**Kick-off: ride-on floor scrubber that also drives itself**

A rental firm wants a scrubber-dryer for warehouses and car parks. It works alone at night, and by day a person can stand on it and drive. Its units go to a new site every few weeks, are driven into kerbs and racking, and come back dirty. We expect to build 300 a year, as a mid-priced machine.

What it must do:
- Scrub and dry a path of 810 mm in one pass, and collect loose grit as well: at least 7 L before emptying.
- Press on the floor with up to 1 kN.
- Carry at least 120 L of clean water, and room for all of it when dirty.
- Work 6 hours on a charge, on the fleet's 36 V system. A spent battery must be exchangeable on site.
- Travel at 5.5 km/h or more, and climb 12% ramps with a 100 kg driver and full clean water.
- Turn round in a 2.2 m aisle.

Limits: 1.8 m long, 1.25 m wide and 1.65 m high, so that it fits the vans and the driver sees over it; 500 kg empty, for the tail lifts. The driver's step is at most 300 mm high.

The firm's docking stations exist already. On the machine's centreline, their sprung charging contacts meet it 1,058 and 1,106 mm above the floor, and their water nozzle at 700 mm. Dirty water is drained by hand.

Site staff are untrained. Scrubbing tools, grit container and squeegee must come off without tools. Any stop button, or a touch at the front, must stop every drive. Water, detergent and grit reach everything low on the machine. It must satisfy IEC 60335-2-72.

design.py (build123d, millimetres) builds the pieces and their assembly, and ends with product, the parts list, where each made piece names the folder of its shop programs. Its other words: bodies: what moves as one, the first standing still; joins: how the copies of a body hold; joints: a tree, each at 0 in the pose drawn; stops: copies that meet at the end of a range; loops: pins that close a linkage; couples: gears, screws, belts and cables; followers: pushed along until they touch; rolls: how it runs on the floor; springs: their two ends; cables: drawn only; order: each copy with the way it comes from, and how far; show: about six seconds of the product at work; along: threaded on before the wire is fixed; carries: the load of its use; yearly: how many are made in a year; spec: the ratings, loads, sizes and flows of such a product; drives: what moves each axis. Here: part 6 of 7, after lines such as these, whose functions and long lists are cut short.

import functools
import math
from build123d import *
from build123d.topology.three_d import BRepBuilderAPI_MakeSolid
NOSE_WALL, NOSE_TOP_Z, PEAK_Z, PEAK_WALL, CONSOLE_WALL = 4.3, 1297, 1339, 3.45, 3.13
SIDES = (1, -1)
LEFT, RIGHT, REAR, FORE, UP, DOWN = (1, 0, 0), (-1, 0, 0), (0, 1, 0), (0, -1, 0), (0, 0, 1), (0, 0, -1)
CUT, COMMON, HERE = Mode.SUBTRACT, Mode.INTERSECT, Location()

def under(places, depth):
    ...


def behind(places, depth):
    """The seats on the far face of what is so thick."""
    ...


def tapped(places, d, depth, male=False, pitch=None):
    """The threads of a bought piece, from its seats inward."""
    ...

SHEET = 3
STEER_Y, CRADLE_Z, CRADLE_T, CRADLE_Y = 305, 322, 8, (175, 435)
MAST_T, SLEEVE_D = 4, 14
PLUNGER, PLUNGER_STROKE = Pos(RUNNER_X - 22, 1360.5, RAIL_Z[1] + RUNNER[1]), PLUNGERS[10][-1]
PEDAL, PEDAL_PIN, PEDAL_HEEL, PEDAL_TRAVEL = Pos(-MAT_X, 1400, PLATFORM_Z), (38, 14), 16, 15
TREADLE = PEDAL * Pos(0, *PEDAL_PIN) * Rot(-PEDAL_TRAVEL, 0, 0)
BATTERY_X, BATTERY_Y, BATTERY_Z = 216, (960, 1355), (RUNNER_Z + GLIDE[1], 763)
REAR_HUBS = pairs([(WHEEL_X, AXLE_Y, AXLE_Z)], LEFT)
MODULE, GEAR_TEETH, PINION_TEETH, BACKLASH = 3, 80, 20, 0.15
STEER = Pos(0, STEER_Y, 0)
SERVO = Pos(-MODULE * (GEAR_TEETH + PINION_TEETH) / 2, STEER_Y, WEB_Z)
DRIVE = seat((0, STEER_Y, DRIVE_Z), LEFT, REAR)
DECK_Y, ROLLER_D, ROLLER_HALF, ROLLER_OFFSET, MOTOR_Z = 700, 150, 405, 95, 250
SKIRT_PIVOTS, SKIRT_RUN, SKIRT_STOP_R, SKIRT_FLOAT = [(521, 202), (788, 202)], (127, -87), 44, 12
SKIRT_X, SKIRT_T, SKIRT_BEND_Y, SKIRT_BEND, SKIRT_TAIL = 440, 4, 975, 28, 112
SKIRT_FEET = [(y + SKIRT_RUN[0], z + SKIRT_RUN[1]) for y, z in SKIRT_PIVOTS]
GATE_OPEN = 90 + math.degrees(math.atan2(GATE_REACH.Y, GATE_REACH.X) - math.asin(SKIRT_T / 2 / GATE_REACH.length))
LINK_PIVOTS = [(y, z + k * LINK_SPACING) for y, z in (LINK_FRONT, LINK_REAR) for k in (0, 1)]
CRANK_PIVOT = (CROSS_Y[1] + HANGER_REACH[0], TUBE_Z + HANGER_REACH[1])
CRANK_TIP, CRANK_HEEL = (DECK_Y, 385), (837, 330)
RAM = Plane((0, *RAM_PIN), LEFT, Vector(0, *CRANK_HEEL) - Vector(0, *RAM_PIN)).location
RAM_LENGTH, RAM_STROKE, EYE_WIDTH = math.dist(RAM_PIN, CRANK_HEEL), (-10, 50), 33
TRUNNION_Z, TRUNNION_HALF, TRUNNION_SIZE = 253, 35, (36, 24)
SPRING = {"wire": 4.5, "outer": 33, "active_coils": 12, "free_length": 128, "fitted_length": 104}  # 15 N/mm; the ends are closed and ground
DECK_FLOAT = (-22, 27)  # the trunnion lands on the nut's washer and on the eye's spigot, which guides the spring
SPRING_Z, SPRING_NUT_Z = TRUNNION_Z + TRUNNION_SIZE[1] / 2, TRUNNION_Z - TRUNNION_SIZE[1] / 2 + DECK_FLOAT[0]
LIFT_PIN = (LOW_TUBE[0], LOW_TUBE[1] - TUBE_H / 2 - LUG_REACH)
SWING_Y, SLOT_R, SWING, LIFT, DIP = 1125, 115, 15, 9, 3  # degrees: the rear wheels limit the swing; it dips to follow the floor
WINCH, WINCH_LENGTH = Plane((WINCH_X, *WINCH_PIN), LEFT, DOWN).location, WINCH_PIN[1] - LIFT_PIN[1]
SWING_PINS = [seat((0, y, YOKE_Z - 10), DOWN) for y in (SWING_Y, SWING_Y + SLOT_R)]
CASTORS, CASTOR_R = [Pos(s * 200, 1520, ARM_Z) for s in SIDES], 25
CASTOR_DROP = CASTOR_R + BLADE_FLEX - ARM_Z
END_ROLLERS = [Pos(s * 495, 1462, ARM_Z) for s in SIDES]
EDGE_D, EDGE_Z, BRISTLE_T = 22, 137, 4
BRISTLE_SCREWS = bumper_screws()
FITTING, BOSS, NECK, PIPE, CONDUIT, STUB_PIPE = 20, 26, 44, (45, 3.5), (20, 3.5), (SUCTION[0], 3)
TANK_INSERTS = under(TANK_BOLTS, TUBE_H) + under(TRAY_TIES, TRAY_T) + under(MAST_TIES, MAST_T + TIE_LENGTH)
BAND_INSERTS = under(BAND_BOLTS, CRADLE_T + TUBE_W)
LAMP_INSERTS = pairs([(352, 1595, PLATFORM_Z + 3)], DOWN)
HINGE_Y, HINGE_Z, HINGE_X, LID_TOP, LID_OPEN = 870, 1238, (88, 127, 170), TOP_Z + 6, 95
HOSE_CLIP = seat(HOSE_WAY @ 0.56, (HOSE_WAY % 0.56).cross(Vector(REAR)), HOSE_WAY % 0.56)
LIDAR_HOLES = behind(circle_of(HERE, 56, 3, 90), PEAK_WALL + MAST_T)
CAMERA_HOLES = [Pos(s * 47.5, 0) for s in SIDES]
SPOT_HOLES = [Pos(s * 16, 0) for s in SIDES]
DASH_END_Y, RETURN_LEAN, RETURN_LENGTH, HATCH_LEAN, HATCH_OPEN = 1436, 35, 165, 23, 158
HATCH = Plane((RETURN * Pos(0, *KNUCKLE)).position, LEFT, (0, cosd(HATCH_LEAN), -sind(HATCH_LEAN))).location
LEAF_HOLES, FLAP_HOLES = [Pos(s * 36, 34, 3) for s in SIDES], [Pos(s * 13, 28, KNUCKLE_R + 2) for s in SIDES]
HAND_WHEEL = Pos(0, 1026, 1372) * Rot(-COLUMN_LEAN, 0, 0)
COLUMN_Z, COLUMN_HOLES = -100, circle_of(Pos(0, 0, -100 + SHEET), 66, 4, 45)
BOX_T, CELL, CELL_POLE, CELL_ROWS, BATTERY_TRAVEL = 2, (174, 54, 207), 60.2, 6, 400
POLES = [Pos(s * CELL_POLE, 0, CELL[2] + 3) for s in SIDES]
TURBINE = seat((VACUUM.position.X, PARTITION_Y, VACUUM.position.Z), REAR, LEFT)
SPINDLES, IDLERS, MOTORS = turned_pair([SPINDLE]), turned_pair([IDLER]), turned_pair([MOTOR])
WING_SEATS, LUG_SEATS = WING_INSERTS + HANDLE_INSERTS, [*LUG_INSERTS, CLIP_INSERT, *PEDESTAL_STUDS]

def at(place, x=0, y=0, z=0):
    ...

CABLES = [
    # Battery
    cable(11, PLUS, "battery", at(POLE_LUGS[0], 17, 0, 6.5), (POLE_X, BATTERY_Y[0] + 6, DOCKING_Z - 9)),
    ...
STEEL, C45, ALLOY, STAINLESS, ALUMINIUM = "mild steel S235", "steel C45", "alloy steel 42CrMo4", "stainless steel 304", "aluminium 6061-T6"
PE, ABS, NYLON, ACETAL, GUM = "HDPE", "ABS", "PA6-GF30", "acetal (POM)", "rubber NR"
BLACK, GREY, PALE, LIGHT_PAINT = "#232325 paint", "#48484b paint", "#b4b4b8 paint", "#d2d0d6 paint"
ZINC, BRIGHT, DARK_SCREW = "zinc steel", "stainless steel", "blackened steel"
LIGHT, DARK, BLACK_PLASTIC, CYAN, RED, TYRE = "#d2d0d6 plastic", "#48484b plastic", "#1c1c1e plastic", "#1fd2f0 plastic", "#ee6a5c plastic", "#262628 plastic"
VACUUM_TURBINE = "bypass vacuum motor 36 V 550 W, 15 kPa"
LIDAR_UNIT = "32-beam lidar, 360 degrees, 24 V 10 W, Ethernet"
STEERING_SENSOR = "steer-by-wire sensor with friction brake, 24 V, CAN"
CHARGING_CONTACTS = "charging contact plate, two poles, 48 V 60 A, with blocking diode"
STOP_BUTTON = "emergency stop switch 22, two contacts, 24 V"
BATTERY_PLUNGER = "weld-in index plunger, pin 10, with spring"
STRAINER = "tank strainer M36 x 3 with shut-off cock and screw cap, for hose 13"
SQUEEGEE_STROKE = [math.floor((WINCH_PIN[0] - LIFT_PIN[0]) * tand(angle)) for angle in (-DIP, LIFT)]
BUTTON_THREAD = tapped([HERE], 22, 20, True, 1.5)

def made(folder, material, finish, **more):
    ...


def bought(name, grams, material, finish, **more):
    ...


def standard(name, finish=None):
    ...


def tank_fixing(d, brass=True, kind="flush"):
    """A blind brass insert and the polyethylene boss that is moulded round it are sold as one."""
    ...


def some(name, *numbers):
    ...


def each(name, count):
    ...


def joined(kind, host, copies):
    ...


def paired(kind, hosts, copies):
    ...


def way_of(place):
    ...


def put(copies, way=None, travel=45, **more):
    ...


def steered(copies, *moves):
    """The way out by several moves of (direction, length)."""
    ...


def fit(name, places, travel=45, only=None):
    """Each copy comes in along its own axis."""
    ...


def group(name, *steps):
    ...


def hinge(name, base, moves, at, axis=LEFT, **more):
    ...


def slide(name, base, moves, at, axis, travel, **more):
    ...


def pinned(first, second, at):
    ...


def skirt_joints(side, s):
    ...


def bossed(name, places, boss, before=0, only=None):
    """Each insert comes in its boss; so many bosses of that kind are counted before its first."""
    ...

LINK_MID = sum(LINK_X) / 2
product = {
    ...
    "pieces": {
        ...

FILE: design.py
        "Bumper stay": made("bumper_stay", STEEL, BLACK),
        "Bumper bolt": standard("ISO7380 M8x16"),
        # Tanks and plumbing
        "Front tank": made("front_tank", PE, DARK),
        "Left wing": made("left_wing", PE, DARK),
        "Right wing": made("right_wing", PE, DARK),
        "Recovery tank": made("recovery_tank", PE, LIGHT),
        "Band insert": tank_fixing(8, kind="with collar 4"),
        "Band insert boss": tank_fixing(8, False, "with collar 4"),
        "Wing insert": tank_fixing(8),
        "Lamp insert": tank_fixing(6),
        "Tank insert": tank_fixing(8),
        "Lug insert": tank_fixing(6),
        "Insert boss": tank_fixing(8, False),
        "Small insert boss": tank_fixing(6, False),
        "Band bolt": standard("ISO4762 M8x60"),
        "Wing bolt": standard("ISO4762 M8x20"),
        "Tank bolt": standard("ISO4762 M8x70"),
        "Tray bolt": standard("ISO4762 M8x16"),
        "Tie bolt": standard("ISO4762 M8x25"),
        "Hose barb": bought("spin-weld polyethylene tank barb for hose 13", 12, PE, BLACK_PLASTIC),
        "Balance barb": bought("spin-weld polyethylene tank barb for hose 25", 14, PE, BLACK_PLASTIC),
        "Filler barb": bought("spin-weld polyethylene tank barb for hose 32", 20, PE, BLACK_PLASTIC),
        "Elbow bush": bought("tank bush for a 35 hole and spigot 28", 5, "rubber EPDM", "black rubber"),
        "Tank elbow": bought("push-in tank elbow for hose 25", 20, "PP", BLACK_PLASTIC),
        "Level switch": bought("float switch 24 V, M20 x 1.5, with flat gasket", 25, "PP", BLACK_PLASTIC, threads=tapped([HERE], FITTING, 20, True, 1.5)),
        "Tank boss": bought("spin-weld polyethylene boss M20 x 1.5", 6, PE, BLACK_PLASTIC, threads=tapped([Pos(0, 0, 3)], FITTING, 20, False, 1.5)),
        "Tank neck": bought("spin-weld polyethylene boss M36 x 3", 14, PE, BLACK_PLASTIC, threads=tapped([Pos(0, 0, 3)], NECK - 8, 20, False, 3)),
        "Detergent pot": bought("spin-weld polyethylene pot 44 x 120, mouth M36 x 3", 62, PE, BLACK_PLASTIC, threads=tapped([Pos(0, 0, 3)], NECK - 8, 22, False, 3)),
        "Cup holder": bought("spin-weld polyethylene cup holder 60 x 45", 34, PE, BLACK_PLASTIC),
        "Tank vent": bought("spin-weld polyethylene tank vent, which a float shuts", 12, PE, BLACK_PLASTIC),
        "Tank cap": bought("screw plug M36 x 3 with flat gasket", 45, "PP", BLACK_PLASTIC, threads=tapped([HERE], NECK - 8, 18, True, 3)),
        "Conduit": made("conduit", PE, DARK),
        "Overflow pipe": made("overflow_pipe", PE, DARK),
        "Wing tie": made("wing_tie", PE, DARK),
        "Rear wing tie": made("rear_wing_tie", PE, DARK),
        "Low brace": made("low_brace", PE, LIGHT),
        "High brace": made("high_brace", PE, LIGHT),
        "Short brace": made("short_brace", PE, LIGHT),
        "Tall brace": made("tall_brace", PE, LIGHT),
        "Standpipe": made("standpipe", PE, LIGHT),
        "Vacuum stub": made("vacuum_stub", PE, LIGHT),
        "Drain stub": made("drain_stub", PE, LIGHT),
        "Basket": made("basket", "PP", BLACK_PLASTIC),
        "Float cage": bought("float shut-off with ball and cage, for pipe 45", 170, "PP", "white plastic"),
        "Lid seal": bought("edge seal, EPDM sponge", 60, "foam", "black rubber"),
        "Hose clip": bought("open spring clip for hose 45, with stud M6", 20, NYLON, BLACK_PLASTIC, threads=tapped([Pos(0, 0, -28)], 6, 10, True)),
        "Hose clamp": bought("worm drive hose clamp DIN 3017, 32-50", 20, STAINLESS, "steel"),
        "Cage clamp": bought("worm drive hose clamp DIN 3017, 40-60", 22, STAINLESS, "steel"),
        "Drain hose": bought("drain hose 38, wire reinforced", 750, "rubber EPDM", "black rubber"),
        "Drain cap": bought("expanding hose plug 38", 60, "rubber EPDM", BLACK_PLASTIC),
        "Turbine": bought(VACUUM_TURBINE, 2100, ALUMINIUM, BLACK),
        "Turbine fan": bought(VACUUM_TURBINE, 700, ALUMINIUM, "aluminium"),
        "Turbine screw": standard("ISO4762 M6x16"),
        "Turbine nut": standard("CLINCH M6"),
        "Turbine seal": bought("self-adhesive ring seal 32 x 56 x 14, EPDM sponge", 3, "foam", "black rubber"),
        "Strainer": bought(STRAINER, 130, "PP", BLACK_PLASTIC, threads=tapped([HERE], NECK - 8, 18, True, 3)),
        "Strainer cap": bought(STRAINER, 20, "PP", "#f2d40e plastic"),
        "Pump": bought("diaphragm pump 24 V 40 W, 5 L/min", 900, NYLON, BLACK_PLASTIC),
        "Plumbing screw": standard("ISO4762 M5x8"),
        # Lid
        "Lid": made("lid", PE, LIGHT),
        "Lid insert": tank_fixing(6),
        "Hinge arm": made("hinge_arm", ALUMINIUM, LIGHT_PAINT),
        "Arm screw": standard("ISO4762 M6x20"),
        "Hinge lug": made("hinge_lug", ALUMINIUM, LIGHT_PAINT),
        "Lug screw": standard("ISO7380 M6x16"),
        "Hinge bolt": standard("ISO7380 M8x95"),
        "Hinge nut": standard("ISO7040 M8"),
        "Hinge spring": bought("disc spring DIN 2093, 20 x 8.2 x 1", 2, "spring steel", "blackened steel"),
        # Pods, handles and rear lamps
        "Left pod": made("left_pod", "ASA", DARK),
        "Right pod": made("right_pod", "ASA", DARK),
        "Pod insert": standard("INSERT M6x10"),
        "Pod washer": bought("heavy washer DIN 7349 M6", 5, STEEL, ZINC),
        "Pod screw": standard("ISO4762 M6x110"),
        "Side camera": bought("depth camera, USB 5 V 2 W", 95, ALUMINIUM, BLACK_PLASTIC),
        "Handle": bought("bridge handle, 150 centres, for M8", 110, NYLON, BLACK_PLASTIC),
        "Handle screw": standard("ISO4762 M8x30", DARK_SCREW),
        "Left tail lamp": made("left_tail_lamp", "PC", CYAN),
        "Right tail lamp": made("right_tail_lamp", "PC", CYAN),
        "Lamp screw": standard("ISO4762 M6x12"),
        "Lamp sleeve": bought("compression limiter 6.4 x 8 x 4", 0.6, STEEL, ZINC),
        "Lamp module": bought("LED module, cyan, 24 V 2 W", 15, "PC", "white plastic"),
        # Mast and nose
        "Mast": made("mast", STEEL, BLACK),
        "Pedestal plate": made("pedestal_plate", STEEL, BLACK),
        "Mast washer": bought("wide washer ISO 7093 M8", 6, STEEL, ZINC),
        "Mast bolt": standard("ISO4762 M8x16"),
        "Pedestal stud": bought("low head shoulder screw 8 x 4, M6", 9, ALLOY, ZINC, threads=tapped([Pos(0, 0, -4)], 6, 10, True)),
        "Steep bracket": made("steep_bracket", STEEL, BLACK),
        "Leaning bracket": made("leaning_bracket", STEEL, BLACK),
        "Pedestal": made("pedestal", ABS, LIGHT),
        "Pedestal screw": standard("ISO7380 M5x10", DARK_SCREW),
        "Bracket nut": standard("CLINCH M5"),
        "Lidar base": bought(LIDAR_UNIT, 300, ALUMINIUM, "aluminium", threads=tapped(under(LIDAR_HOLES, PEAK_WALL + MAST_T), 4, 11)),
        "Lidar head": bought(LIDAR_UNIT, 560, "PC", "#0b1826 plastic"),
        "Lidar screw": standard("ISO4762 M4x16"),
        "Rear stop button": bought(STOP_BUTTON, 60, NYLON, "#4a2a2a plastic", threads=BUTTON_THREAD),
        "Start button": bought("push button 22, 24 V", 30, NYLON, BLACK_PLASTIC, threads=BUTTON_THREAD),
        "Button nut": bought("back nut M22 x 1.5", 2, NYLON, BLACK_PLASTIC, threads=tapped([Pos(0, 0, 5)], 22, 5, False, 1.5)),
        "Front camera": bought("wide depth camera, optics 30 degrees down, USB 5 V 3 W", 115, ALUMINIUM, BLACK_PLASTIC, threads=tapped(behind(CAMERA_HOLES, 16), 4, 10)),
        "Warning spot": bought("blue LED warning spot with built-in sounder of 95 dB(A), switched apart, 24 V 7 W", 70, ALUMINIUM, BLACK_PLASTIC, threads=tapped(behind(SPOT_HOLES, 0), 4, 8)),
        "Sensor screw": standard("ISO7380 M4x10"),
        "Fill valve": bought("dock fill valve 24 V 6 W, shut without power, 15 L/min, for hose 13", 170, NYLON, BLACK_PLASTIC),
        "Fill valve screw": standard("ISO7380 M4x8"),
        "Hub": bought("sealed CAN input and output module, 10 ports, 24 V 10 A, two reversing outputs, with a load supply of their own", 220, NYLON, BLACK_PLASTIC),
        "Hub screw": standard("ISO7380 M5x8"),
        "Nose": made("nose", "PP", LIGHT),
        "Screw cup": made("screw_cup", "PP", "#55555a plastic"),
        "Nose screw": standard("ISO4762 M5x8", DARK_SCREW),
        "Left head lens": made("left_head_lens", "resin", CYAN),
        "Right head lens": made("right_head_lens", "resin", CYAN),
        "Port plate": made("port_plate", "aluminium 5052-H32", "#c9c8cc paint"),
        "Port insert": standard("INSERT M4x6"),
        "Port screw": standard("ISO7380 M4x8", DARK_SCREW),
        "Contact block": bought(CHARGING_CONTACTS, 70, NYLON, BLACK_PLASTIC),
        "Contact strip": bought(CHARGING_CONTACTS, 80, "copper", "chrome"),
        "Contact screw": standard("ISO7380 M5x16", DARK_SCREW),
        "Contact nut": standard("ISO7040 M5"),
        "Flap": made("flap", ABS, LIGHT),
        "Flap magnet": bought("pot magnet 20 x 9", 20, STEEL, ZINC),
        # Dash, console and hatch
        "Dash": made("dash", STEEL, GREY),
        "Dash screw": standard("ISO7380 M6x12", DARK_SCREW),
        "Column bracket": made("column_bracket", STEEL, GREY),
        "Screen": bought("touch screen 10 inch, 24 V 12 W", 1100, ALUMINIUM, BLACK_PLASTIC),
        "Keypad": bought("membrane keypad, 7 keys", 30, "PET", "#8a8a8e plastic"),
        "Stop button": bought(STOP_BUTTON, 60, NYLON, "red plastic", threads=BUTTON_THREAD),
        "Key switch": bought("key switch 22, 48 V 15 A", 45, NYLON, BLACK_PLASTIC, threads=BUTTON_THREAD),
        "Steering sensor": bought(STEERING_SENSOR, 520, ALUMINIUM, BLACK, threads=tapped(under(COLUMN_HOLES, SHEET), 5, 10)),
        "Steering shaft": bought(STEERING_SENSOR, 200, ALLOY, "steel", threads=tapped([Pos(0, 0, -36)], 8, 17)),
        "Column screw": standard("ISO7380 M5x10"),
        "Hand wheel": bought("steering wheel 320 with spinner knob and cap", 950, NYLON, BLACK_PLASTIC),
        "Wheel cap": bought("steering wheel cap 68", 20, ABS, BLACK_PLASTIC),
        "Hand wheel washer": bought("wide washer ISO 7093 M8", 6, STEEL, ZINC),
        "Hand wheel screw": standard("ISO7380 M8x16"),
        "Console": made("console", ABS, DARK),
        "Console screw": standard("ISO7380 M5x10", DARK_SCREW),
        "Filler neck": bought("filler neck 40 with cap, for hose 32", 30, "PP", BLACK_PLASTIC, threads=tapped([HERE], 40, 14, True, 1.5)),
        "Filler nut": bought("back nut M40 x 1.5", 4, NYLON, BLACK_PLASTIC, threads=tapped([Pos(0, 0, 5)], 40, 5, False, 1.5)),
        "Filler cap": bought("filler neck 40 with cap, for hose 32", 40, "PP", "#f2d40e plastic"),
        "Filler hose": bought("filler hose 32, wire reinforced", 160, "rubber EPDM", "black rubber"),
        "Filler clamp": bought("worm drive hose clamp DIN 3017, 32-50", 20, STAINLESS, "steel"),
        "Hatch": made("hatch", STEEL, GREY),
        "Hinge leaf": bought("torque hinge 3 N m", 70, "zinc", BLACK),
        "Hinge flap": bought("torque hinge 3 N m", 40, "zinc", BLACK, threads=tapped(under(FLAP_HOLES, 2), 5, 4)),
        "Leaf screw": standard("ISO7380 M5x8"),
        "Leaf nut": standard("CLINCH M5"),
        "Hatch screw": standard("ISO7380 M5x6", DARK_SCREW),
        "Hatch latch": bought("snap-in pull latch 34 x 34", 20, NYLON, BLACK_PLASTIC),
        "Hatch buffer": bought("self-adhesive buffer 20 x 10", 3, "rubber EPDM", "black rubber"),
        # Battery
        "Battery box": made("battery_box", STEEL, PALE),
        "Battery face": made("battery_face", STEEL, PALE),
        "Battery back": made("battery_back", STEEL, PALE),
        "Battery lid": made("battery_lid", STEEL, PALE),
        "Lid tab": made("lid_tab", STEEL, PALE),
        "Battery strip": made("battery_strip", STEEL, PALE),
        "Battery screw": standard("ISO7380 M4x6"),
        "Battery nut": standard("CLINCH M4"),
        "Cell": bought("LiFePO4 cell 3.2 V 200 Ah", 4100, "aluminium 3003-H14", "#2b5fa8 plastic", threads=tapped(POLES, 6, 10)),
        "Busbar": made("busbar", "aluminium 1050-H14", "aluminium"),
        "Pole lug": bought("cable lug 35 mm2, M6", 12, "brass C360", "steel"),
        "Pole screw": standard("ISO7380 M6x10"),
        "Side packer": bought("self-adhesive pad of stiff PE foam 314 x 172 x 40", 130, "foam", BLACK_PLASTIC),
        "Front packer": bought("self-adhesive pad of stiff PE foam 172 x 70 x 7", 5, "foam", BLACK_PLASTIC),
        "Rear packer": bought("self-adhesive pad of stiff PE foam 172 x 70 x 60", 45, "foam", BLACK_PLASTIC),
        "Lid packer": bought("self-adhesive pad of stiff PE foam 244 x 51 x 30", 22, "foam", BLACK_PLASTIC),
        "Manager stud": standard("STUD M5x30"),
        "Manager nut": standard("ISO7040 M5"),
        "Battery manager": bought("battery management and protection unit, 12 cells, 150 A, with thermistors, CAN", 650, ALUMINIUM, "aluminium"),
        "Battery socket": bought("blind-mate battery socket 48 V 150 A with CAN pins", 130, NYLON, BLACK_PLASTIC),
        "Service socket": bought("vent and service plug 20", 10, NYLON, BLACK_PLASTIC, threads=tapped([HERE], 20, 15, True, 1.5)),
        "Socket nut": bought("back nut M20 x 1.5", 2, NYLON, BLACK_PLASTIC, threads=tapped([Pos(0, 0, 5)], 20, 5, False, 1.5)),
        "Socket screw": standard("ISO7380 M5x12"),
        "Battery handle": bought("folding chest handle 110", 140, STAINLESS, BRIGHT),
        "Grip screw": standard("ISO7380 M5x12"),
        "Box nut": standard("ISO4032 M5"),
        "Lifting eye": bought("weld-on folding ring 44", 55, STEEL, PALE),
        "Plunger sleeve": bought(BATTERY_PLUNGER, 55, STEEL, ZINC),

        "Plunger pin": bought(BATTERY_PLUNGER, 45, STEEL, ZINC),
        "Battery plug": bought("blind-mate battery plug 48 V 150 A with CAN pins, floating by 2", 190, NYLON, BLACK_PLASTIC),
        "Plug screw": standard("ISO7380 M5x10"),
        "Plug nut": standard("CLINCH M5"),
        # Electronics
        "Computer": bought("embedded computer 100 TOPS 16 GB, 24 V 40 W", 1600, ALUMINIUM, BLACK),
        "Traction controller": bought("brushless motor controller 36 V 150 A with brake output, CAN", 1200, ALUMINIUM, "aluminium"),
        "Brush controller": bought("three-channel motor controller 36 V 3 x 45 A, CAN", 1200, ALUMINIUM, "aluminium"),
        "Steering driver": bought("servo driver 36 V 20 A, CAN", 350, ALUMINIUM, BLACK),
        "Converter": bought("isolated converter 36 V to 24 V, 15 A", 450, ALUMINIUM, "aluminium"),
        "Main fuse": bought("fuse holder 48 V with fuses of 150 A, 60 A and 15 A", 120, NYLON, BLACK_PLASTIC),
        "Contactor": bought("contactor 48 V 200 A with precharge, coil 24 V", 450, NYLON, "#8a8a8e plastic"),
        "Power block": bought("two-pole distribution block 48 V 200 A with branch fuses of 100 A, 80 A and 20 A", 220, NYLON, "#2b7fc8 plastic"),
        "Shelf screw": standard("ISO7380 M5x8"),
        "Shelf nut": standard("CLINCH M5"),
        "Bay fan": bought("fan 92 x 25 with finger guard, 24 V 3 W", 100, NYLON, BLACK_PLASTIC),
        "Fan screw": standard("ISO4762 M4x30"),
        "Fan nut": standard("CLINCH M4"),
        "Edge trim": bought("rubber edge trim for sheet 3", 14, "rubber EPDM", "black rubber"),
        "Control board": made("control_board", "FR4", "green plastic"),
        "Standoff": standard("STANDOFF M3x10"),
        "Board screw": standard("ISO7380 M3x6"),
    },
    "bodies": {
        "frame": [],
        "left wheel": ["Rear wheel-1", "Wheel bearing outer ring-1", "Wheel bearing outer ring-3", "Wheel cover-1", *each("Cover screw", 4)],
        "right wheel": ["Rear wheel-2", "Wheel bearing outer ring-2", "Wheel bearing outer ring-4", "Wheel cover-2", *some("Cover screw", 5, 6, 7, 8)],
        "fork": ["Kingpin bearing inner ring-1", "Kingpin bearing inner ring-2", "Kingpin-1", "Kingpin nut-1", "Encoder ring-1", "Steering gear-1", "Gear stop-1",
            "Fork-1", "Fork guard-1", *each("Fork screw", 6), "Wheel drive-1", *each("Drive screw", 6)],
        "drive wheel": ["Wheel drive flange-1", "Drive wheel-1", *each("Wheel screw", 5)],
        "pinion": ["Servo shaft-1", "Pinion-1", "Pinion washer-1", "Pinion screw-1"],
        "deck": ["Hood-1", "Left deck side-1", "Right deck side-1", "Spray bar-1", "Spray inlet-1", "Deck lug-1", "Deck lug-2", "Trunnion lug-1", "Trunnion lug-2",
            *each("Gate bracket", 2), *each("Gate gusset", 2), *each("Gate keeper", 2), *each("Gate pin", 2), *each("Gate nut", 2), *each("Motor ring", 2), *each("Flange screw", 8),
            *each("Door pin", 4), "Spindle housing-1", "Spindle housing-2", *each("Spindle bearing outer ring", 4), "Brush motor-1",
            "Brush motor-2", *each("Deck screw", 8), "Belt-1", "Belt-2", "Belt cover-1", "Belt cover-2", "Cover rim-1", "Cover rim-2", *each("Cover sleeve", 6),
            *each("Belt cover screw", 6), "Idler door-1", "Idler door-2", "Idler stub-1", "Idler stub-2", "Idler bearing inner ring-1", "Idler bearing inner ring-2",
            "Idler washer-1", "Idler washer-2", "Idler screw-1", "Idler screw-2", "Door knob-1", "Door knob-2", "Bin-1", "Bin end-1", "Bin face-1", "Bin knob-1",
            "Water valve-1", *some("Link pin", 5, 6, 7, 8), "Trunnion bush-1", "Trunnion bush-2"],
        "front roller": ["Spindle bearing inner ring-1", "Spindle bearing inner ring-2", "Spindle-1", "Drive dog-1", "Spindle key-1", "Roller pulley-1",
            "Spindle washer-1", "Spindle screw-1", "Roller brush-1", "Idler bearing outer ring-2", "Idler hub-2", *some("Roller washer", 5, 6), *some("Roller screw", 5, 6)],
        "rear roller": ["Spindle bearing inner ring-3", "Spindle bearing inner ring-4", "Spindle-2", "Drive dog-2", "Spindle key-2", "Roller pulley-2",
            "Spindle washer-2", "Spindle screw-2", "Roller brush-2", "Idler bearing outer ring-1", "Idler hub-1", *some("Roller washer", 3, 4), *some("Roller screw", 3, 4)],
        "front rotor": ["Brush motor shaft-1", "Motor pulley-1", "Motor washer-1", "Motor screw-1"],
        "rear rotor": ["Brush motor shaft-2", "Motor pulley-2", "Motor washer-2", "Motor screw-2"],
        "left gate": ["Skirt carrier-1", "Gate knuckle-1", "Gate tongue-1", "Gate plunger sleeve-1"],
        "right gate": ["Skirt carrier-2", "Gate knuckle-2", "Gate tongue-2", "Gate plunger sleeve-2"],
        "left gate plunger": ["Gate plunger pin-1"],
        "right gate plunger": ["Gate plunger pin-2"],
        "front left skirt link": ["Wide skirt link-1", "Skirt stop-1", "Skirt pin-1", "Skirt pin-5"],
        "front right skirt link": ["Wide skirt link-2", "Skirt stop-2", "Skirt pin-2", "Skirt pin-6"],
        "rear left skirt link": ["Skirt link-1", "Skirt stop-3", "Skirt pin-3", "Skirt pin-7"],
        "rear right skirt link": ["Skirt link-2", "Skirt stop-4", "Skirt pin-4", "Skirt pin-8"],
        "left skirt": ["Left skirt bracket-1", "Left skirt blade-1", "Left skirt strap-1", *some("Skirt screw", 1, 3, 5, 7, 9), *some("Skirt nut", 1, 3, 5, 7, 9)],
        "right skirt": ["Right skirt bracket-1", "Right skirt blade-1", "Right skirt strap-1", *some("Skirt screw", 2, 4, 6, 8, 10), *some("Skirt nut", 2, 4, 6, 8, 10)],
        "lower left link": ["Deck link-1", "Link bush-1", "Link bush-5"],
        "lower right link": ["Deck link-2", "Link bush-2", "Link bush-6"],
        "upper left link": ["Deck link-3", "Link bush-3", "Link bush-7"],
        "upper right link": ["Deck link-4", "Link bush-4", "Link bush-8"],
        "trunnion": ["Trunnion-1", "Trunnion pin-1", "Trunnion pin-2"],
        "spring rod": ["Rod eye-1", "Spring rod-1", "Deck spring-1", "Spring washer-1", "Spring nut-1"],
        "crank": ["Crank plate-1", "Crank plate-2", "Crank hub-1", "Clevis pin-1", "Clevis pin-2", "Clevis nut-1", "Clevis nut-2"],
        "ram": ["Deck actuator-1"],
        "ram rod": ["Deck actuator rod-1"],
        "yoke": ["Yoke-1", "Swing pin-1", "Swing pin-2", "Swing nut-1", "Swing nut-2"],
        "winch rod": ["Squeegee actuator rod-1", "Lift pin-1", "Lift nut-1"],
        "squeegee": ["Squeegee arm-1", "Swing bush-1", "Castor-1", "Castor-2", "Castor nut-1", "Castor nut-2", "Beam top-1", "Rear beam wall-1", "Rear blade-1",
            "Rear blade strap-1", "Front beam wall-1", "Front blade-1", "Front blade strap-1", *each("Blade screw", 10), *each("Blade nut", 10), "Strap latch-1",
            "Suction stub-1", "Roller post-1", "Roller post-2", "Roller washer-1", "Roller washer-2", "Roller screw-1", "Roller screw-2", "Beam knob-1", "Beam knob-2",
            "Beam nut-1", "Beam nut-2", "Hose cuff-2"],
        "left castor": ["Castor wheel-1"],
        "right castor": ["Castor wheel-2"],
        "left end roller": ["End roller-1"],
        "right end roller": ["End roller-2"],
        "fan": ["Turbine fan-1"],
        "lid": ["Lid-1", *each("Lid insert", 4), *some("Small insert boss", 10, 11, 12, 13), "Hinge arm-1", "Hinge arm-2", *each("Arm screw", 4)],
        "hand wheel": ["Steering shaft-1", "Hand wheel-1", "Wheel cap-1", "Hand wheel washer-1", "Hand wheel screw-1"],
        "hatch": ["Hatch-1", "Hinge flap-1", "Hinge flap-2", *each("Hatch screw", 4), "Hatch latch-1", "Hatch buffer-1"],
        "battery": ["Battery box-1", "Battery face-1", "Battery back-1", "Battery lid-1", *each("Battery screw", 10), *each("Battery nut", 10), *each("Cell", 12),
            *each("Busbar", 11), "Pole lug-1", "Pole lug-2", *each("Pole screw", 24), "Side packer-1", "Side packer-2", "Front packer-1", "Front packer-2",
            "Rear packer-1", "Rear packer-2", "Lid packer-1", "Lid packer-2", *each("Manager stud", 4), *each("Manager nut", 4), "Battery manager-1", "Battery socket-1",
            "Service socket-1", "Service socket-2", "Socket nut-1", "Socket nut-2", "Socket screw-1", "Socket screw-2", "Battery handle-1", "Grip screw-1",
            "Grip screw-2", *each("Box nut", 4), *each("Lifting eye", 4), "Lid tab-1", "Battery strip-1", "Battery strip-2"],
        "plunger": ["Plunger pin-1"],
        "treadle": ["Pedal treadle-1"],
    },
    "joins": [
        # MIG fillet welds in the chassis
        *joined("weld", "Rail-1", ["Front tube-1", "Cross tube-1", "Rear tube-1", "Cradle-1", "Link bracket-1", "Side plate-1"]),
        *joined("weld", "Rail-2", ["Front tube-1", "Cross tube-1", "Rear tube-1", "Cradle-1", "Link bracket-2", "Side plate-2"]),
        *joined("weld", "Side plate-1", ["Low tube-1", "Axle tube-1", "Partition-1", "Shelf-1", "Bulkhead-1", "Dash bar-1", "Dash bar-2", "Platform-1"]),
        *joined("weld", "Side plate-2", ["Low tube-1", "Axle tube-1", "Partition-1", "Shelf-1", "Bulkhead-1", "Dash bar-1", "Dash bar-2", "Platform-1"]),
        *joined("weld", "Cross tube-1", ["Hanger lug-1", "Hanger lug-2", "Left runner-1", "Right runner-1"]),
        *joined("weld", "Rear tube-1", ["Hanger lug-3", "Hanger lug-4", "Left runner-1", "Right runner-1"]),
        *joined("weld", "Front tube-1", each("Mast lug", 2)),
        *joined("weld", "Rail-1", ["Crush tube-1", "Crush tube-3", "Long crush tube-1", "Long crush tube-3", "Tank tray-1"]),
        *joined("weld", "Rail-2", ["Crush tube-2", "Crush tube-4", "Long crush tube-2", "Long crush tube-4", "Tank tray-1"]),
        *joined("weld", "Shelf-1", each("Hold-down", 2)),
        ["Window frame-1", "Bulkhead-1", "weld"],
        *joined("weld", "Cradle-1", ["Cradle rib-1", "Cradle rib-2"]),
        *joined("weld", "Mast-1", each("Tie sleeve", 2)),
        *joined("weld", "Low tube-1", each("Tube lug", 4)),
        *joined("weld", "Axle tube-1", ["Stub-1", "Stub-2", "Centring cam-1"]),
        *joined("weld", "Battery stop-1", ["Left runner-1", "Right runner-1"]),
        *joined("weld", "Platform-1", ["Tunnel side-1", "Tunnel side-2"]),
        *joined("weld", "Tunnel top-1", ["Tunnel side-1", "Tunnel side-2"]),
        *joined("glue", "Platform-1", ["Safety mat-1", "Safety mat-2"]),
        *paired("glue", ["Left runner-1", "Right runner-1"], each("Glide tape", 2)),
        *paired("press", some("Rear wheel", 1, 2, 1, 2), each("Wheel bearing outer ring", 4)),
        *joined("press", "Kingpin housing-1", ["Kingpin bearing outer ring-1", "Kingpin bearing outer ring-2"]),
        *joined("press", "Kingpin-1", ["Kingpin bearing inner ring-1", "Kingpin bearing inner ring-2"]),
        # Retaining compound
        ["Encoder ring-1", "Kingpin-1", "glue"],
        ["Plunger sleeve-1", "Left runner-1", "weld"],
        ["Gear stop-1", "Steering gear-1", "press"],
        *joined("press", "Cradle-1", ["Cradle stop-1", "Cradle stop-2"]),
        ["Fork guard-1", "Fork-1", "weld"],
        # TIG welds in the deck and the squeegee
        *joined("weld", "Hood-1", ["Left deck side-1", "Right deck side-1", "Deck lug-1", "Deck lug-2", "Trunnion lug-1", "Trunnion lug-2"]),
        ["Spray inlet-1", "Spray bar-1", "weld"],
        *joined("weld", "Spray bar-1", ["Left deck side-1", "Right deck side-1"]),
        *joined("weld", "Left deck side-1", ["Gate bracket-1", "Gate gusset-1", "Gate keeper-1"]),
        *joined("weld", "Right deck side-1", ["Gate bracket-2", "Gate gusset-2", "Gate keeper-2"]),
        *joined("weld", "Hood-1", each("Gate gusset", 2)),
        *paired("weld", each("Skirt carrier", 2), each("Gate knuckle", 2)),
        *paired("weld", each("Skirt carrier", 2), each("Gate tongue", 2)),
        *paired("press", each("Wide skirt link", 2) + each("Skirt link", 2), each("Skirt stop", 4)),
        *joined("press", "Left deck side-1", ["Door pin-1", "Door pin-2"]),
        *joined("press", "Right deck side-1", ["Door pin-3", "Door pin-4"]),
        *paired("press", some("Spindle housing", 1, 1, 2, 2), each("Spindle bearing outer ring", 4)),
        *paired("weld", ["Spindle-1", "Spindle-2"], ["Drive dog-1", "Drive dog-2"]),
        *paired("weld", ["Belt cover-1", "Belt cover-2"], ["Cover rim-1", "Cover rim-2"]),
        *paired("weld", some("Belt cover", 1, 1, 1, 2, 2, 2), each("Cover sleeve", 6)),
        *paired("weld", ["Idler door-1", "Idler door-2"], ["Idler stub-1", "Idler stub-2"]),
        *paired("press", ["Idler hub-1", "Idler hub-2"], ["Idler bearing outer ring-1", "Idler bearing outer ring-2"]),
        *joined("weld", "Bin-1", ["Bin end-1", "Bin face-1"]),
        # The valve's push-in collet grips the pipe, and its O-ring seals it
        ["Water valve-1", "Spray inlet-1", "press"],
        # Ribs in the brush's core grip the hub, which pulls out by hand; the door shuts both in
        *paired("press", ["Roller brush-2", "Roller brush-1"], ["Idler hub-1", "Idler hub-2"]),
        ["Spring rod-1", "Rod eye-1", "weld"],
        *paired("press", some("Deck link", 1, 2, 3, 4, 1, 2, 3, 4), each("Link bush", 8)),
        *paired("press", ["Trunnion lug-1", "Trunnion lug-2"], ["Trunnion bush-1", "Trunnion bush-2"]),
        *joined("weld", "Crank hub-1", ["Crank plate-1", "Crank plate-2"]),
        ["Swing bush-1", "Squeegee arm-1", "press"],
        *joined("weld", "Beam top-1", ["Rear beam wall-1", "Front beam wall-1", "Suction stub-1", "Roller post-1", "Roller post-2", "Beam nut-1", "Beam nut-2"]),
        ["Strap latch-1", "Rear blade strap-1", "weld"],
        *paired("press", ["Standpipe-1", "Suction stub-1"], each("Hose cuff", 2)),
        ["Bumper shelf-1", "Bumper band-1", "weld"],
        ["Safety edge-1", "Bumper band-1", "glue"],
        *joined("weld", "Bumper shelf-1", ["Bumper hanger-1", "Bumper hanger-2", "Bumper stay-1", "Bumper stay-2", "Bumper post-1", "Bumper post-2"]),
        *paired("weld", ["Bumper hanger-1", "Bumper hanger-2"], ["Bumper stay-1", "Bumper stay-2"]),
        *joined("weld", "Front tank-1", [*each("Band insert boss", 4), "Hose barb-1", "Tank vent-1", "Tank neck-3"]),
        *joined("weld", "Left wing-1", [*some("Insert boss", 1, 3, 5, 7, 9, 11, 13), "Small insert boss-1", "Conduit-1", "Conduit-3", "Balance barb-1", "Filler barb-1",
                                        "Overflow pipe-1", "Tank neck-1", "Wing tie-1", "Wing tie-3", "Rear wing tie-1"]),
        *joined("weld", "Right wing-1", [*some("Insert boss", 2, 4, 6, 8, 10, 12, 14), "Small insert boss-2", "Conduit-2", "Conduit-4", "Balance barb-2", "Tank boss-2", "Tank boss-3",
                                         "Overflow pipe-2", "Tank neck-2", "Wing tie-2", "Wing tie-4", "Rear wing tie-2", "Detergent pot-1", "Cup holder-1"]),
        *joined("weld", "Recovery tank-1", [*some("Insert boss", *range(15, 23)), *some("Small insert boss", *range(3, 10)), "Standpipe-1", "Vacuum stub-1", "Drain stub-1", "Tank boss-1",
                                            *each("Low brace", 2), *each("High brace", 3), *each("Short brace", 2), "Tall brace-1"]),
        *paired("press", ["Front tank-1", "Left wing-1"], each("Elbow bush", 2)),
        *paired("press", each("Elbow bush", 2), each("Tank elbow", 2)),
        ["Lid seal-1", "Recovery tank-1", "press"],
        ["Turbine seal-1", "Turbine-1", "glue"],
        ["Basket-1", "Standpipe-1", "rests"],
        # Worm drive clamps squeeze cage and hose onto their stubs; the drain plug is expanded by its knob
        ["Float cage-1", "Vacuum stub-1", "press"],
        ["Cage clamp-1", "Float cage-1", "clamp"],
        *joined("press", "Drain hose-1", ["Drain stub-1", "Drain cap-1"]),
        *joined("press", "Filler hose-1", ["Filler neck-1", "Filler barb-1"]),
        *joined("clamp", "Filler hose-1", each("Filler clamp", 2)),
        *joined("weld", "Lid-1", some("Small insert boss", 10, 11, 12, 13)),
        *paired("press", ["Left pod-1", "Right pod-1"], ["Pod insert-1", "Pod insert-2"]),
        *paired("glue", ["Left pod-1", "Right pod-1"], ["Side camera-1", "Side camera-2"]),
        *paired("glue", ["Left head lens-1", "Right head lens-1", "Left tail lamp-1", "Right tail lamp-1"], each("Lamp module", 4)),
        *joined("weld", "Pedestal plate-1", ["Mast-1", "Steep bracket-1", "Steep bracket-2", "Leaning bracket-1", "Leaning bracket-2"]),
        *joined("weld", "Nose-1", each("Screw cup", 6)),
        *joined("press", "Nose-1", ["Left head lens-1", "Right head lens-1", "Port insert-1", "Port insert-2"]),
        *joined("press", "Contact block-1", ["Contact strip-1", "Contact strip-2"]),
        *joined("glue", "Flap-1", ["Flap magnet-1", "Flap magnet-2"]),
        *joined("magnet", "Mast-1", ["Flap magnet-1", "Flap magnet-2"]),
        *joined("weld", "Dash-1", ["Column bracket-1", "Steep bracket-3", "Steep bracket-4", "Leaning bracket-3", "Leaning bracket-4"]),
        *joined("glue", "Dash-1", ["Screen-1", "Keypad-1"]),
        ["Wheel cap-1", "Hand wheel-1", "press"],
        ["Hatch latch-1", "Hatch-1", "snap"],
        ["Hatch buffer-1", "Hatch-1", "glue"],
        *joined("weld", "Battery box-1", ["Battery face-1", "Battery back-1", "Battery strip-1", "Battery strip-2"]),
        # The cells stand between foam pads, and come out once the busbars are unscrewed
        *joined("rests", "Battery box-1", each("Cell", 12)),
        *joined("glue", "Battery box-1", ["Side packer-1", "Side packer-2"]),
        *joined("glue", "Battery back-1", ["Front packer-1", "Front packer-2"]),
        *joined("glue", "Battery face-1", ["Rear packer-1", "Rear packer-2"]),
        *joined("glue", "Battery lid-1", ["Lid packer-1", "Lid packer-2"]),
        ["Hose clamp-1", "Drain hose-1", "clamp"],
        *joined("weld", "Battery lid-1", [*each("Lifting eye", 4), "Lid tab-1"]),
        # Self-clinching nuts, studs and standoffs
        *joined("press", "Shelf-1", [*each("Standoff", 6), *each("Shelf nut", 16), *each("Fan nut", 4)]),
        *joined("press", "Platform-1", each("Pedal nut", 2)),
        *joined("press", "Partition-1", [*each("Turbine nut", 3), "Plug nut-1", "Plug nut-2"]),
        *joined("press", "Left skirt bracket-1", some("Skirt nut", 1, 3, 5, 7, 9)),
        *joined("press", "Right skirt bracket-1", some("Skirt nut", 2, 4, 6, 8, 10)),
        *joined("press", "Rear beam wall-1", each("Blade nut", 5)),
        *joined("press", "Front beam wall-1", some("Blade nut", 6, 7, 8, 9, 10)),
        *joined("press", "Bumper band-1", each("Bristle nut", 7)),
        *paired("press", each("Steep bracket", 4), some("Bracket nut", 1, 2, 5, 6)),
        *paired("press", each("Leaning bracket", 4), some("Bracket nut", 3, 4, 7, 8)),
        *joined("press", "Dash-1", each("Leaf nut", 4)),
        *joined("press", "Battery box-1", each("Battery nut", 6)),
        *joined("press", "Lid tab-1", some("Battery nut", 7, 8, 9, 10)),
        *joined("press", "Battery face-1", each("Manager stud", 4)),
        # Grommets and edge trim grip the sheet's edge by their groove
        ["Edge trim-1", "Shelf-1", "press"],
        *joined("press", "Dash-1", ["Dash bush-1", "Dash grommet-1"]),
        *paired("press", ["Side plate-1", "Side plate-2"], ["Lead bush-1", "Lead bush-2"]),
    ],
    "joints": [
        hinge("steering", "frame", "fork", STEER * Pos(0, 0, CRADLE_Z), UP, range=[-90, 90]),
        hinge("pinion", "frame", "pinion", SERVO, UP),
        hinge("traction", "fork", "drive wheel", DRIVE),
        hinge("left wheel", "frame", "left wheel", REAR_HUBS[0]),
        hinge("right wheel", "frame", "right wheel", REAR_HUBS[1]),
        hinge("ram pivot", "frame", "ram", RAM),
        slide("deck lift", "ram", "ram rod", RAM, way_of(RAM), RAM_STROKE, after={"deck float": DECK_FLOAT[0]}),
        hinge("crank", "frame", "crank", (0, *CRANK_PIVOT)),
        hinge("spring rod", "crank", "spring rod", (0, *CRANK_TIP)),
        slide("deck float", "spring rod", "trunnion", (0, DECK_Y, TRUNNION_Z), UP, DECK_FLOAT),
        hinge("lower left link", "frame", "lower left link", (LINK_MID, *LINK_PIVOTS[0])),
        hinge("lower right link", "frame", "lower right link", (-LINK_MID, *LINK_PIVOTS[0])),
        hinge("upper left link", "frame", "upper left link", (LINK_MID, *LINK_PIVOTS[1])),
        hinge("upper right link", "frame", "upper right link", (-LINK_MID, *LINK_PIVOTS[1])),
        hinge("deck pivot", "lower left link", "deck", (LINK_MID, *LINK_PIVOTS[2])),
        hinge("front roller", "deck", "front roller", SPINDLES[0]),
        hinge("rear roller", "deck", "rear roller", SPINDLES[1], RIGHT),
        hinge("front rotor", "deck", "front rotor", MOTORS[0]),
        hinge("rear rotor", "deck", "rear rotor", MOTORS[1], RIGHT),
        *skirt_joints("left", 1),
        *skirt_joints("right", -1),
        slide("squeegee lift", "frame", "winch rod", WINCH, UP, SQUEEGEE_STROKE),
        hinge("yoke", "frame", "yoke", (0, *LIFT_PIN), range=[-DIP, LIFT]),
        hinge("squeegee swing", "yoke", "squeegee", SWING_PINS[0], UP, range=[-SWING, SWING]),
        hinge("left castor", "squeegee", "left castor", CASTORS[0] * Pos(0, 0, CASTOR_DROP)),
        hinge("right castor", "squeegee", "right castor", CASTORS[1] * Pos(0, 0, CASTOR_DROP)),
        hinge("left end roller", "squeegee", "left end roller", END_ROLLERS[0], UP),
        hinge("right end roller", "squeegee", "right end roller", END_ROLLERS[1], UP),
        hinge("turbine", "frame", "fan", TURBINE, REAR),
        hinge("hand wheel", "frame", "hand wheel", HAND_WHEEL, way_of(HAND_WHEEL), holds_by=["Steering sensor-1", "Steering shaft-1"]),
        # Two disc springs press the hinges' cheeks together: about 9 N m of friction hold the open lid.
        hinge("lid", "frame", "lid", (0, HINGE_Y, HINGE_Z), RIGHT, range=[0, LID_OPEN], holds_by=["Hinge arm-1", "Hinge lug-1"]),
        hinge("hatch", "frame", "hatch", HATCH, range=[0, HATCH_OPEN], holds_by=["Hinge leaf-1", "Hinge flap-1"]),
        slide("plunger", "frame", "plunger", PLUNGER, DOWN, (0, PLUNGER_STROKE), holds_by=["Plunger sleeve-1", "Plunger pin-1"]),
        hinge("pedal", "frame", "treadle", TREADLE, range=[0, PEDAL_TRAVEL], holds_by=["Pedal base-1", "Pedal treadle-1"]),
        slide("battery", "frame", "battery", (0, BATTERY_Y[1], BATTERY_Z[0]), REAR, (0, BATTERY_TRAVEL), comes_out=True, after={"plunger": PLUNGER_STROKE}),
    ],
    "stops": [
        {"joint": "lid", "at": LID_OPEN, "between": ["Hinge arm-1", "Hinge lug-1"]},
        {"joint": "hatch", "at": 0, "between": ["Hatch-1", "Window frame-1"]},
        {"joint": "battery", "at": 0, "between": ["Battery back-1", "Battery stop-1"]},
        *({"joint": "squeegee swing", "at": s * SWING, "between": ["Squeegee arm-1", "Swing pin-2"]} for s in SIDES),
        *({"joint": f"{side} skirt", "at": at, "between": [f"Skirt stop-{k}", f"Skirt carrier-{k}"]} for k, side in ((1, "left"), (2, "right")) for at in (0, SKIRT_FLOAT)),
        *({"joint": f"{side} gate", "at": 0, "between": [f"Skirt carrier-{k}", f"Gate keeper-{k}"]} for k, side in ((1, "left"), (2, "right"))),
        *({"joint": f"{side.lower()} gate", "at": round(GATE_OPEN, 1), "between": [f"{side} skirt bracket-1", f"{side} deck side-1"]} for side in ("Left", "Right")),
        *({"joint": "deck float", "at": at, "between": ["Trunnion-1", stop]} for at, stop in zip(DECK_FLOAT, ("Spring washer-1", "Rod eye-1"))),
        *({"joint": "pedal", "at": at, "between": ["Pedal treadle-1", "Pedal base-1"]} for at in (0, PEDAL_TRAVEL)),
    ],
    "loops": [
        pinned("ram rod", "crank", (0, *CRANK_HEEL)),
        pinned("trunnion", "deck", (0, DECK_Y, TRUNNION_Z)),
        pinned("lower right link", "deck", (-LINK_MID, *LINK_PIVOTS[2])),
        pinned("upper left link", "deck", (LINK_MID, *LINK_PIVOTS[3])),
        pinned("upper right link", "deck", (-LINK_MID, *LINK_PIVOTS[3])),
        pinned("rear left skirt link", "left skirt", (SKIRT_X, *SKIRT_FEET[1])),
        pinned("rear right skirt link", "right skirt", (-SKIRT_X, *SKIRT_FEET[1])),
    ],
    "couples": [
        {"follows": "pinion", "drive": "steering", "ratio": -GEAR_TEETH / PINION_TEETH, "between": ["Pinion-1", "Steering gear-1"]},
        {"follows": "front rotor", "drive": "front roller", "between": ["Motor pulley-1", "Roller pulley-1"], "belt": "Belt-1"},
        {"follows": "rear rotor", "drive": "rear roller", "between": ["Motor pulley-2", "Roller pulley-2"], "belt": "Belt-2"},
    ],
    "followers": [{"joint": "yoke", "between": ["Yoke-1", "Lift pin-1"], "toward": -1}],
    "springs": [
        {"copy": "Deck spring-1", "from": ["trunnion", [0, DECK_Y, SPRING_Z]], "to": ["spring rod", [0, DECK_Y, SPRING_Z + SPRING["fitted_length"]]]},
    ],
    "rolls": {"along": list(FORE), "driven_by": "traction", "wheels": [
        ["traction", "Drive wheel-1"], ["left wheel", "Rear wheel-1"], ["right wheel", "Rear wheel-2"],
    ]},
    "drives": [
        {"joint": "steering", "by": ["Steering servo-1", "Servo shaft-1"], "rated": 85, "peak": 170, "speed": 90},
        {"joint": "traction", "by": ["Wheel drive-1", "Wheel drive flange-1"], "rated": 95, "peak": 230, "speed": 828, "brake": True},
        {"joint": "deck lift", "by": ["Deck actuator-1", "Deck actuator rod-1"], "rated": 3000, "peak": 3000, "speed": 9, "brake": True},
        {"joint": "front roller", "by": ["Brush motor-1", "Brush motor shaft-1"], "rated": 10, "peak": 14, "speed": 3600},
        {"joint": "rear roller", "by": ["Brush motor-2", "Brush motor shaft-2"], "rated": 10, "peak": 14, "speed": 3600},
        {"joint": "squeegee lift", "by": ["Squeegee actuator-1", "Squeegee actuator rod-1"], "rated": 1000, "peak": 1000, "speed": 6, "brake": True},
        {"joint": "turbine", "by": ["Turbine-1", "Turbine fan-1"], "rated": 0.25, "peak": 0.5, "speed": 102000},
    ],
    "carries": [{"on": ["Safety mat-1", "Safety mat-2"], "newtons": 1000}],
    "cables": CABLES,
    "order": [
        # Every screw without a lock nut is set with medium thread locker
        # The chassis is welded in a jig
        group("partition",
            put(["Partition-1"]),
            put(each("Turbine nut", 3), FORE, 10),
            put(["Plug nut-1", "Plug nut-2"], FORE, 10),
        ),
        group("shelf",
            put(["Shelf-1"]),
            put([*each("Shelf nut", 16), *each("Fan nut", 4)], DOWN, 10),
            put(each("Hold-down", 2), DOWN),
        ),
        group("platform",
            put(["Platform-1"]),
            put(each("Pedal nut", 2), DOWN, 10),
        ),
        put(["Rail-1"]),
        put(["Front tube-1", "Cross tube-1", "Rear tube-1"], RIGHT),
        put(["Rail-2"], RIGHT),
        put(each("Mast lug", 2), UP),
        put(["Crush tube-1", "Crush tube-3"], RIGHT, 70), put(["Crush tube-2", "Crush tube-4"], LEFT, 70),
        put(each("Long crush tube", 4), DOWN, 70),
        put(["Tank tray-1"], UP),
        put(["Cradle-1"], DOWN, 80),
        put(["Cradle rib-1", "Cradle rib-2"], UP, 200),
        put(["Link bracket-1", "Link bracket-2"], DOWN),
        put(each("Hanger lug", 4), FORE),
        put(["Side plate-1"], LEFT),
        put(["Low tube-1"], RIGHT, 600),
        put(["Side plate-2"], RIGHT),
        put(["Tube lug-1", "Tube lug-2"], UP),
        put(["Tube lug-3", "Tube lug-4"], DOWN),
        put(["Axle tube-1"], LEFT, 700),
        put(["Stub-1"], LEFT), put(["Stub-2"], RIGHT),
        put(["Centring cam-1"], DOWN),
        put(["Left runner-1", "Right runner-1"], UP),
        put(["Battery stop-1"], UP),
        put(["@partition"], FORE),
        put(["@shelf"], REAR, 450),
        put(["@platform"], UP),
        put(["Bulkhead-1"], REAR, 60),
        put(["Window frame-1"], REAR),
        put(["Dash bar-1", "Dash bar-2"], UP),
        put(["Tunnel top-1"], UP),
        put(["Tunnel side-1", "Tunnel side-2"], UP, 130),
        steered(["Plunger sleeve-1", "Plunger pin-1"], (DOWN, 30), (REAR, 400)),
        put(["Cradle stop-1", "Cradle stop-2"], UP),
        put(["Edge trim-1"], UP, 20),
        put(each("Glide tape", 2), UP, 20),
        put(["Lead bush-1"], RIGHT, 20), put(["Lead bush-2"], LEFT, 20),
        put(each("Standoff", 6), DOWN),
        # Plumbing and electronics go into the open frame
        steered(["Pump-1"], (LEFT, 110), (FORE, 60), (DOWN, 500)),
        steered(each("Plumbing screw", 2), (LEFT, 120), (FORE, 50), (DOWN, 500)),
        steered(["Hub-2"], (FORE, 30), (DOWN, 500)),
        steered(["Hub screw-3", "Hub screw-4"], (FORE, 40), (DOWN, 500)),
        put(["Battery plug-1"], REAR, 800),
        put(["Plug screw-1", "Plug screw-2"], REAR, 800),
        steered(["Computer-1", "Traction controller-1", "Brush controller-1", "Steering driver-1", "Converter-1", "Main fuse-1", "Contactor-1", "Power block-1", "Bay fan-1", "Control board-1"], (UP, 180), (REAR, 700)),
        steered([*each("Shelf screw", 16), *each("Fan screw", 4), *each("Board screw", 6)], (UP, 180), (REAR, 700)),
        steered(["Deck actuator-1", "Deck actuator rod-1"], (FORE, 70), (DOWN, 500)),
        steered(["Clevis pin-3"], (LEFT, 80), (FORE, 70), (DOWN, 500)),
        steered(["Clevis nut-3"], (RIGHT, 40), (FORE, 70), (DOWN, 500)),
        steered(["Squeegee actuator-1", "Squeegee actuator rod-1"], (FORE, 30), (DOWN, 500)),
        steered(["Actuator bolt-1"], (LEFT, 70), (DOWN, 500)),
        steered(["Actuator nut-1"], (RIGHT, 40), (DOWN, 500)),
        # Steering and traction
        group("kingpin housing",
            put(["Kingpin housing-1"]),
            put(["Kingpin bearing outer ring-1", "Kingpin bearing inner ring-1"], DOWN),
            put(["Kingpin bearing outer ring-2", "Kingpin bearing inner ring-2"], UP),
        ),
        put(["@kingpin housing"], UP),
        put(each("Housing screw", 6), UP),
        group("fork",
            put(["Fork-1"]),
            put(["Fork guard-1"], LEFT),
            put(["Kingpin-1"], UP),
            put(["Steering gear-1"], UP, 150),
            put(["Gear stop-1"], UP),
            put(each("Fork screw", 6), DOWN),
            put(["Wheel drive-1", "Wheel drive flange-1"], RIGHT, 200),
            put(each("Drive screw", 6), LEFT),
            put(["Drive wheel-1"], RIGHT, 100),
            put(each("Wheel screw", 5), RIGHT),
        ),
        put(["@fork"], DOWN, 150),
        put(["Kingpin nut-1"], UP),
        put(["Encoder ring-1"], UP),
        put(["Encoder reader-1"], UP),
        put(["Reader screw-1", "Reader screw-2"], UP),
        put(["Steering servo-1", "Servo shaft-1"], UP),
        put(each("Servo screw", 4), UP),
        put(["Pinion-1"], DOWN, 25),
        put(["Pinion washer-1"], DOWN, 20),
        put(["Pinion screw-1"], DOWN, 20),
        put(["Front gear guard-1"], FORE, 200),
        put(["Rear gear guard-1"], REAR, 200),
        put(["Guard screw-1", "Guard screw-2"], FORE), put(["Guard screw-3", "Guard screw-4"], REAR),
        # Deck links, bumper, front tank and recovery tank
        group("lower left link",
            put(["Deck link-1"]),
            put(["Link bush-1", "Link bush-5"], RIGHT),
        ),
        group("lower right link",
            put(["Deck link-2"]),
            put(["Link bush-2", "Link bush-6"], LEFT),
        ),
        group("upper left link",
            put(["Deck link-3"]),
            put(["Link bush-3", "Link bush-7"], RIGHT),
        ),
        group("upper right link",
            put(["Deck link-4"]),
            put(["Link bush-4", "Link bush-8"], LEFT),
        ),
        put(["@lower left link", "@upper left link"], LEFT, 12),
        put(["@lower right link", "@upper right link"], RIGHT, 12),
        put(some("Link pin", 1, 3), LEFT, 30), put(some("Link pin", 2, 4), RIGHT, 30),
        group("bumper",
            put(["Bumper shelf-1"]),
            put(["Bumper band-1"], FORE),
            *fit("Bristle nut", behind(BRISTLE_SCREWS, BRISTLE_T + 2 + SHEET), 10),
            put(["Bumper hanger-1", "Bumper hanger-2", "Bumper post-1", "Bumper post-2"], UP),
            put(["Bumper stay-1", "Bumper stay-2"], UP),
            put(["Safety edge-1"], FORE),
            put(["Bristle skirt-1"], DOWN),
            put(["Bristle strip-1"], DOWN, 120),
            *fit("Bristle screw", BRISTLE_SCREWS),
        ),
        put(["@bumper"], DOWN, 500),
        put(["Bumper bolt-1", "Bumper bolt-3"], LEFT, 250), put(["Bumper bolt-2", "Bumper bolt-4"], RIGHT, 250),
        group("front tank",
            put(["Front tank-1"]),
            *bossed("Band insert", BAND_INSERTS, "Band insert boss"),
            put(["Hose barb-1", "Tank vent-1"], UP),
            put(["Tank neck-3"], REAR),
            put(["Tank cap-3"], REAR),
            put(["Elbow bush-1"], RIGHT),
        ),
        put(["@front tank"], FORE, 600),
        put(["Tank elbow-1"], RIGHT),
        steered(["Band bolt-1", "Band bolt-3"], (RIGHT, 70), (UP, 200)),
        steered(["Band bolt-2", "Band bolt-4"], (LEFT, 70), (UP, 200)),
        group("recovery tank",
            put(["Recovery tank-1"]),
            put(["Vacuum stub-1"], REAR),
            steered(["Cage clamp-1"], (FORE, 110), (UP, 400)),
            steered(["Float cage-1"], (FORE, 110), (UP, 400)),
            put(each("Low brace", 2) + each("High brace", 3), REAR, 800),
            put(["Standpipe-1", *each("Short brace", 2), "Tall brace-1"], UP, 720),
            put(["Drain stub-1"], DOWN),
            *bossed("Tank insert", TANK_INSERTS, "Insert boss", len(WING_SEATS)),
            *bossed("Lug insert", LUG_SEATS, "Small insert boss", len(LAMP_INSERTS)),
            put(each("Pedestal stud", 2), UP),
            put(["Tank boss-1"], REAR),
            put(["Level switch-1"], REAR, 75),
            put(["Basket-1"], UP, 140),
            put(["Lid seal-1"], UP),
            put(["Hose clip-1"], way_of(HOSE_CLIP)),
        ),
        put(["@recovery tank"], UP, 750),
        steered(["Tank bolt-1", "Tank bolt-3"], (DOWN, 215), (LEFT, 400)),
        steered(["Tank bolt-2", "Tank bolt-4"], (DOWN, 215), (RIGHT, 400)),
        put([*each("Tray bolt", 2), "Hose cuff-1"], DOWN, 500),
        group("turbine",
            put(["Turbine-1", "Turbine fan-1"]),
            put(["Turbine seal-1"], FORE),
        ),
        steered(["@turbine"], (REAR, 100), (DOWN, 50), (LEFT, 500)),
        put(each("Turbine screw", 3), REAR, 800),
        # The deck is built aside
        group("left spindle",
            put(["Spindle-1"]),
            put(["Drive dog-1"], RIGHT),
        ),
        group("right spindle",
            put(["Spindle-2"]),
            put(["Drive dog-2"], LEFT),
        ),
        group("left drive",
            put(["Spindle housing-1"]),
            put(["Spindle bearing outer ring-1", "Spindle bearing inner ring-1"], LEFT),
            put(["Spindle bearing outer ring-2", "Spindle bearing inner ring-2"], RIGHT),
            put(["@left spindle"], RIGHT, 90),
        ),
        group("right drive",
            put(["Spindle housing-2"]),
            put(["Spindle bearing outer ring-3", "Spindle bearing inner ring-3"], RIGHT),
            put(["Spindle bearing outer ring-4", "Spindle bearing inner ring-4"], LEFT),
            put(["@right spindle"], LEFT, 90),
        ),
        group("left idler",
            put(["Idler hub-1"]),
            put(["Idler bearing outer ring-1", "Idler bearing inner ring-1"], RIGHT),
            put(some("Roller washer", 3, 4), RIGHT),
            put(some("Roller screw", 3, 4), RIGHT),
        ),
        group("right idler",
            put(["Idler hub-2"]),
            put(["Idler bearing outer ring-2", "Idler bearing inner ring-2"], LEFT),
            put(some("Roller washer", 5, 6), LEFT),
            put(some("Roller screw", 5, 6), LEFT),
        ),
        group("left door",
            put(["Idler door-1"]),
            put(["Idler stub-1"], RIGHT),
            put(["@left idler"], RIGHT, 60),
            put(["Idler washer-1"], RIGHT),
            put(["Idler screw-1"], RIGHT),
        ),
        group("right door",
            put(["Idler door-2"]),
            put(["Idler stub-2"], LEFT),
            put(["@right idler"], LEFT, 60),
            put(["Idler washer-2"], LEFT),
            put(["Idler screw-2"], LEFT),
        ),
        group("left belt cover",
            put(["Belt cover-1"]),
            put(["Cover rim-1"], RIGHT),
            put(each("Cover sleeve", 3), RIGHT),
        ),
        group("right belt cover",
            put(["Belt cover-2"]),
            put(["Cover rim-2"], LEFT),
            put(some("Cover sleeve", 4, 5, 6), LEFT),
        ),
        group("bin",
            put(["Bin-1"]),
            put(["Bin end-1"], RIGHT),
            put(["Bin face-1"], LEFT),
        ),
        group("spring rod",
            put(["Rod eye-1"]),
            put(["Spring rod-1"], DOWN),
        ),
        group("deck",
            put(["Hood-1"]),
            put(["Spray bar-1"], DOWN, 120),
            put(["Left deck side-1"], LEFT),
            put(["Right deck side-1"], RIGHT),
            put(["Spray inlet-1", "Deck lug-1", "Deck lug-2", "Trunnion lug-1", "Trunnion lug-2"], UP),
            put(["Gate bracket-1"], LEFT), put(["Gate bracket-2"], RIGHT),
            put([*each("Gate gusset", 2), *each("Gate keeper", 2)], UP),
            put(["Door pin-1", "Door pin-2"], LEFT), put(["Door pin-3", "Door pin-4"], RIGHT),
            put(["@left drive"], RIGHT),
            put(["@right drive"], LEFT),
            put(["Motor ring-1"], RIGHT), put(["Motor ring-2"], LEFT),
            put(["Brush motor-1", "Brush motor shaft-1"], RIGHT, 50),
            put(["Brush motor-2", "Brush motor shaft-2"], LEFT, 50),
            put(each("Deck screw", 4) + each("Flange screw", 4), LEFT), put(some("Deck screw", 5, 6, 7, 8) + some("Flange screw", 5, 6, 7, 8), RIGHT),
            put(["Spindle key-1"], LEFT), put(["Spindle key-2"], RIGHT),
            put(["Roller pulley-1", "Motor pulley-1"], LEFT), put(["Roller pulley-2", "Motor pulley-2"], RIGHT),
            put(["Spindle washer-1", "Motor washer-1"], LEFT), put(["Spindle washer-2", "Motor washer-2"], RIGHT),
            put(["Spindle screw-1", "Motor screw-1"], LEFT), put(["Spindle screw-2", "Motor screw-2"], RIGHT),
            put(["Belt-1", "Belt-2"], in_place="wound"),
            put(["@left belt cover"], LEFT),
            put(["@right belt cover"], RIGHT),
            put(each("Belt cover screw", 3), LEFT), put(some("Belt cover screw", 4, 5, 6), RIGHT),
            put(["Roller brush-1"], RIGHT, 850), put(["Roller brush-2"], LEFT, 850),
            put(["@left door"], LEFT, 60),
            put(["@right door"], RIGHT, 60),
            put(["Door knob-1"], LEFT), put(["Door knob-2"], RIGHT),
            put(["@bin"], LEFT, 850),
            put(["Bin knob-1"], LEFT),
            put(["Water valve-1"], UP),
            put(["Trunnion bush-1"], RIGHT, 15),
            put(["Trunnion bush-2"], LEFT, 15),
            put(["Trunnion-1"], UP),
            put(["Trunnion pin-1"], LEFT), put(["Trunnion pin-2"], RIGHT),
            put(["Deck spring-1"], UP),
            put(["@spring rod"], UP, 180),
            steered(["Spring washer-1"], (DOWN, 24), (FORE, 80)),
            steered(["Spring nut-1"], (DOWN, 22), (FORE, 80)),
        ),
        group("crank",
            put(["Crank hub-1"]),
            put(["Crank plate-1"], LEFT),
            put(["Crank plate-2"], RIGHT),
        ),
        steered(["@crank"], (FORE, 120), (DOWN, 500)),
        steered(["Crank pin-1"], (LEFT, 95), (DOWN, 500)),
        steered(["Crank nut-1"], (RIGHT, 40), (DOWN, 500)),
        steered(["Clevis pin-2"], (LEFT, 80), (DOWN, 500)),
        steered(["Clevis nut-2"], (RIGHT, 40), (DOWN, 500)),
        put(["@deck"], DOWN, 250),
        steered(some("Link pin", 5, 7), (LEFT, 40), (FORE, 150), (DOWN, 400)),
        steered(some("Link pin", 6, 8), (RIGHT, 40), (FORE, 150), (DOWN, 400)),
        steered(["Clevis pin-1"], (LEFT, 80), (FORE, 210), (DOWN, 500)),
        steered(["Clevis nut-1"], (RIGHT, 40), (FORE, 210), (DOWN, 500)),
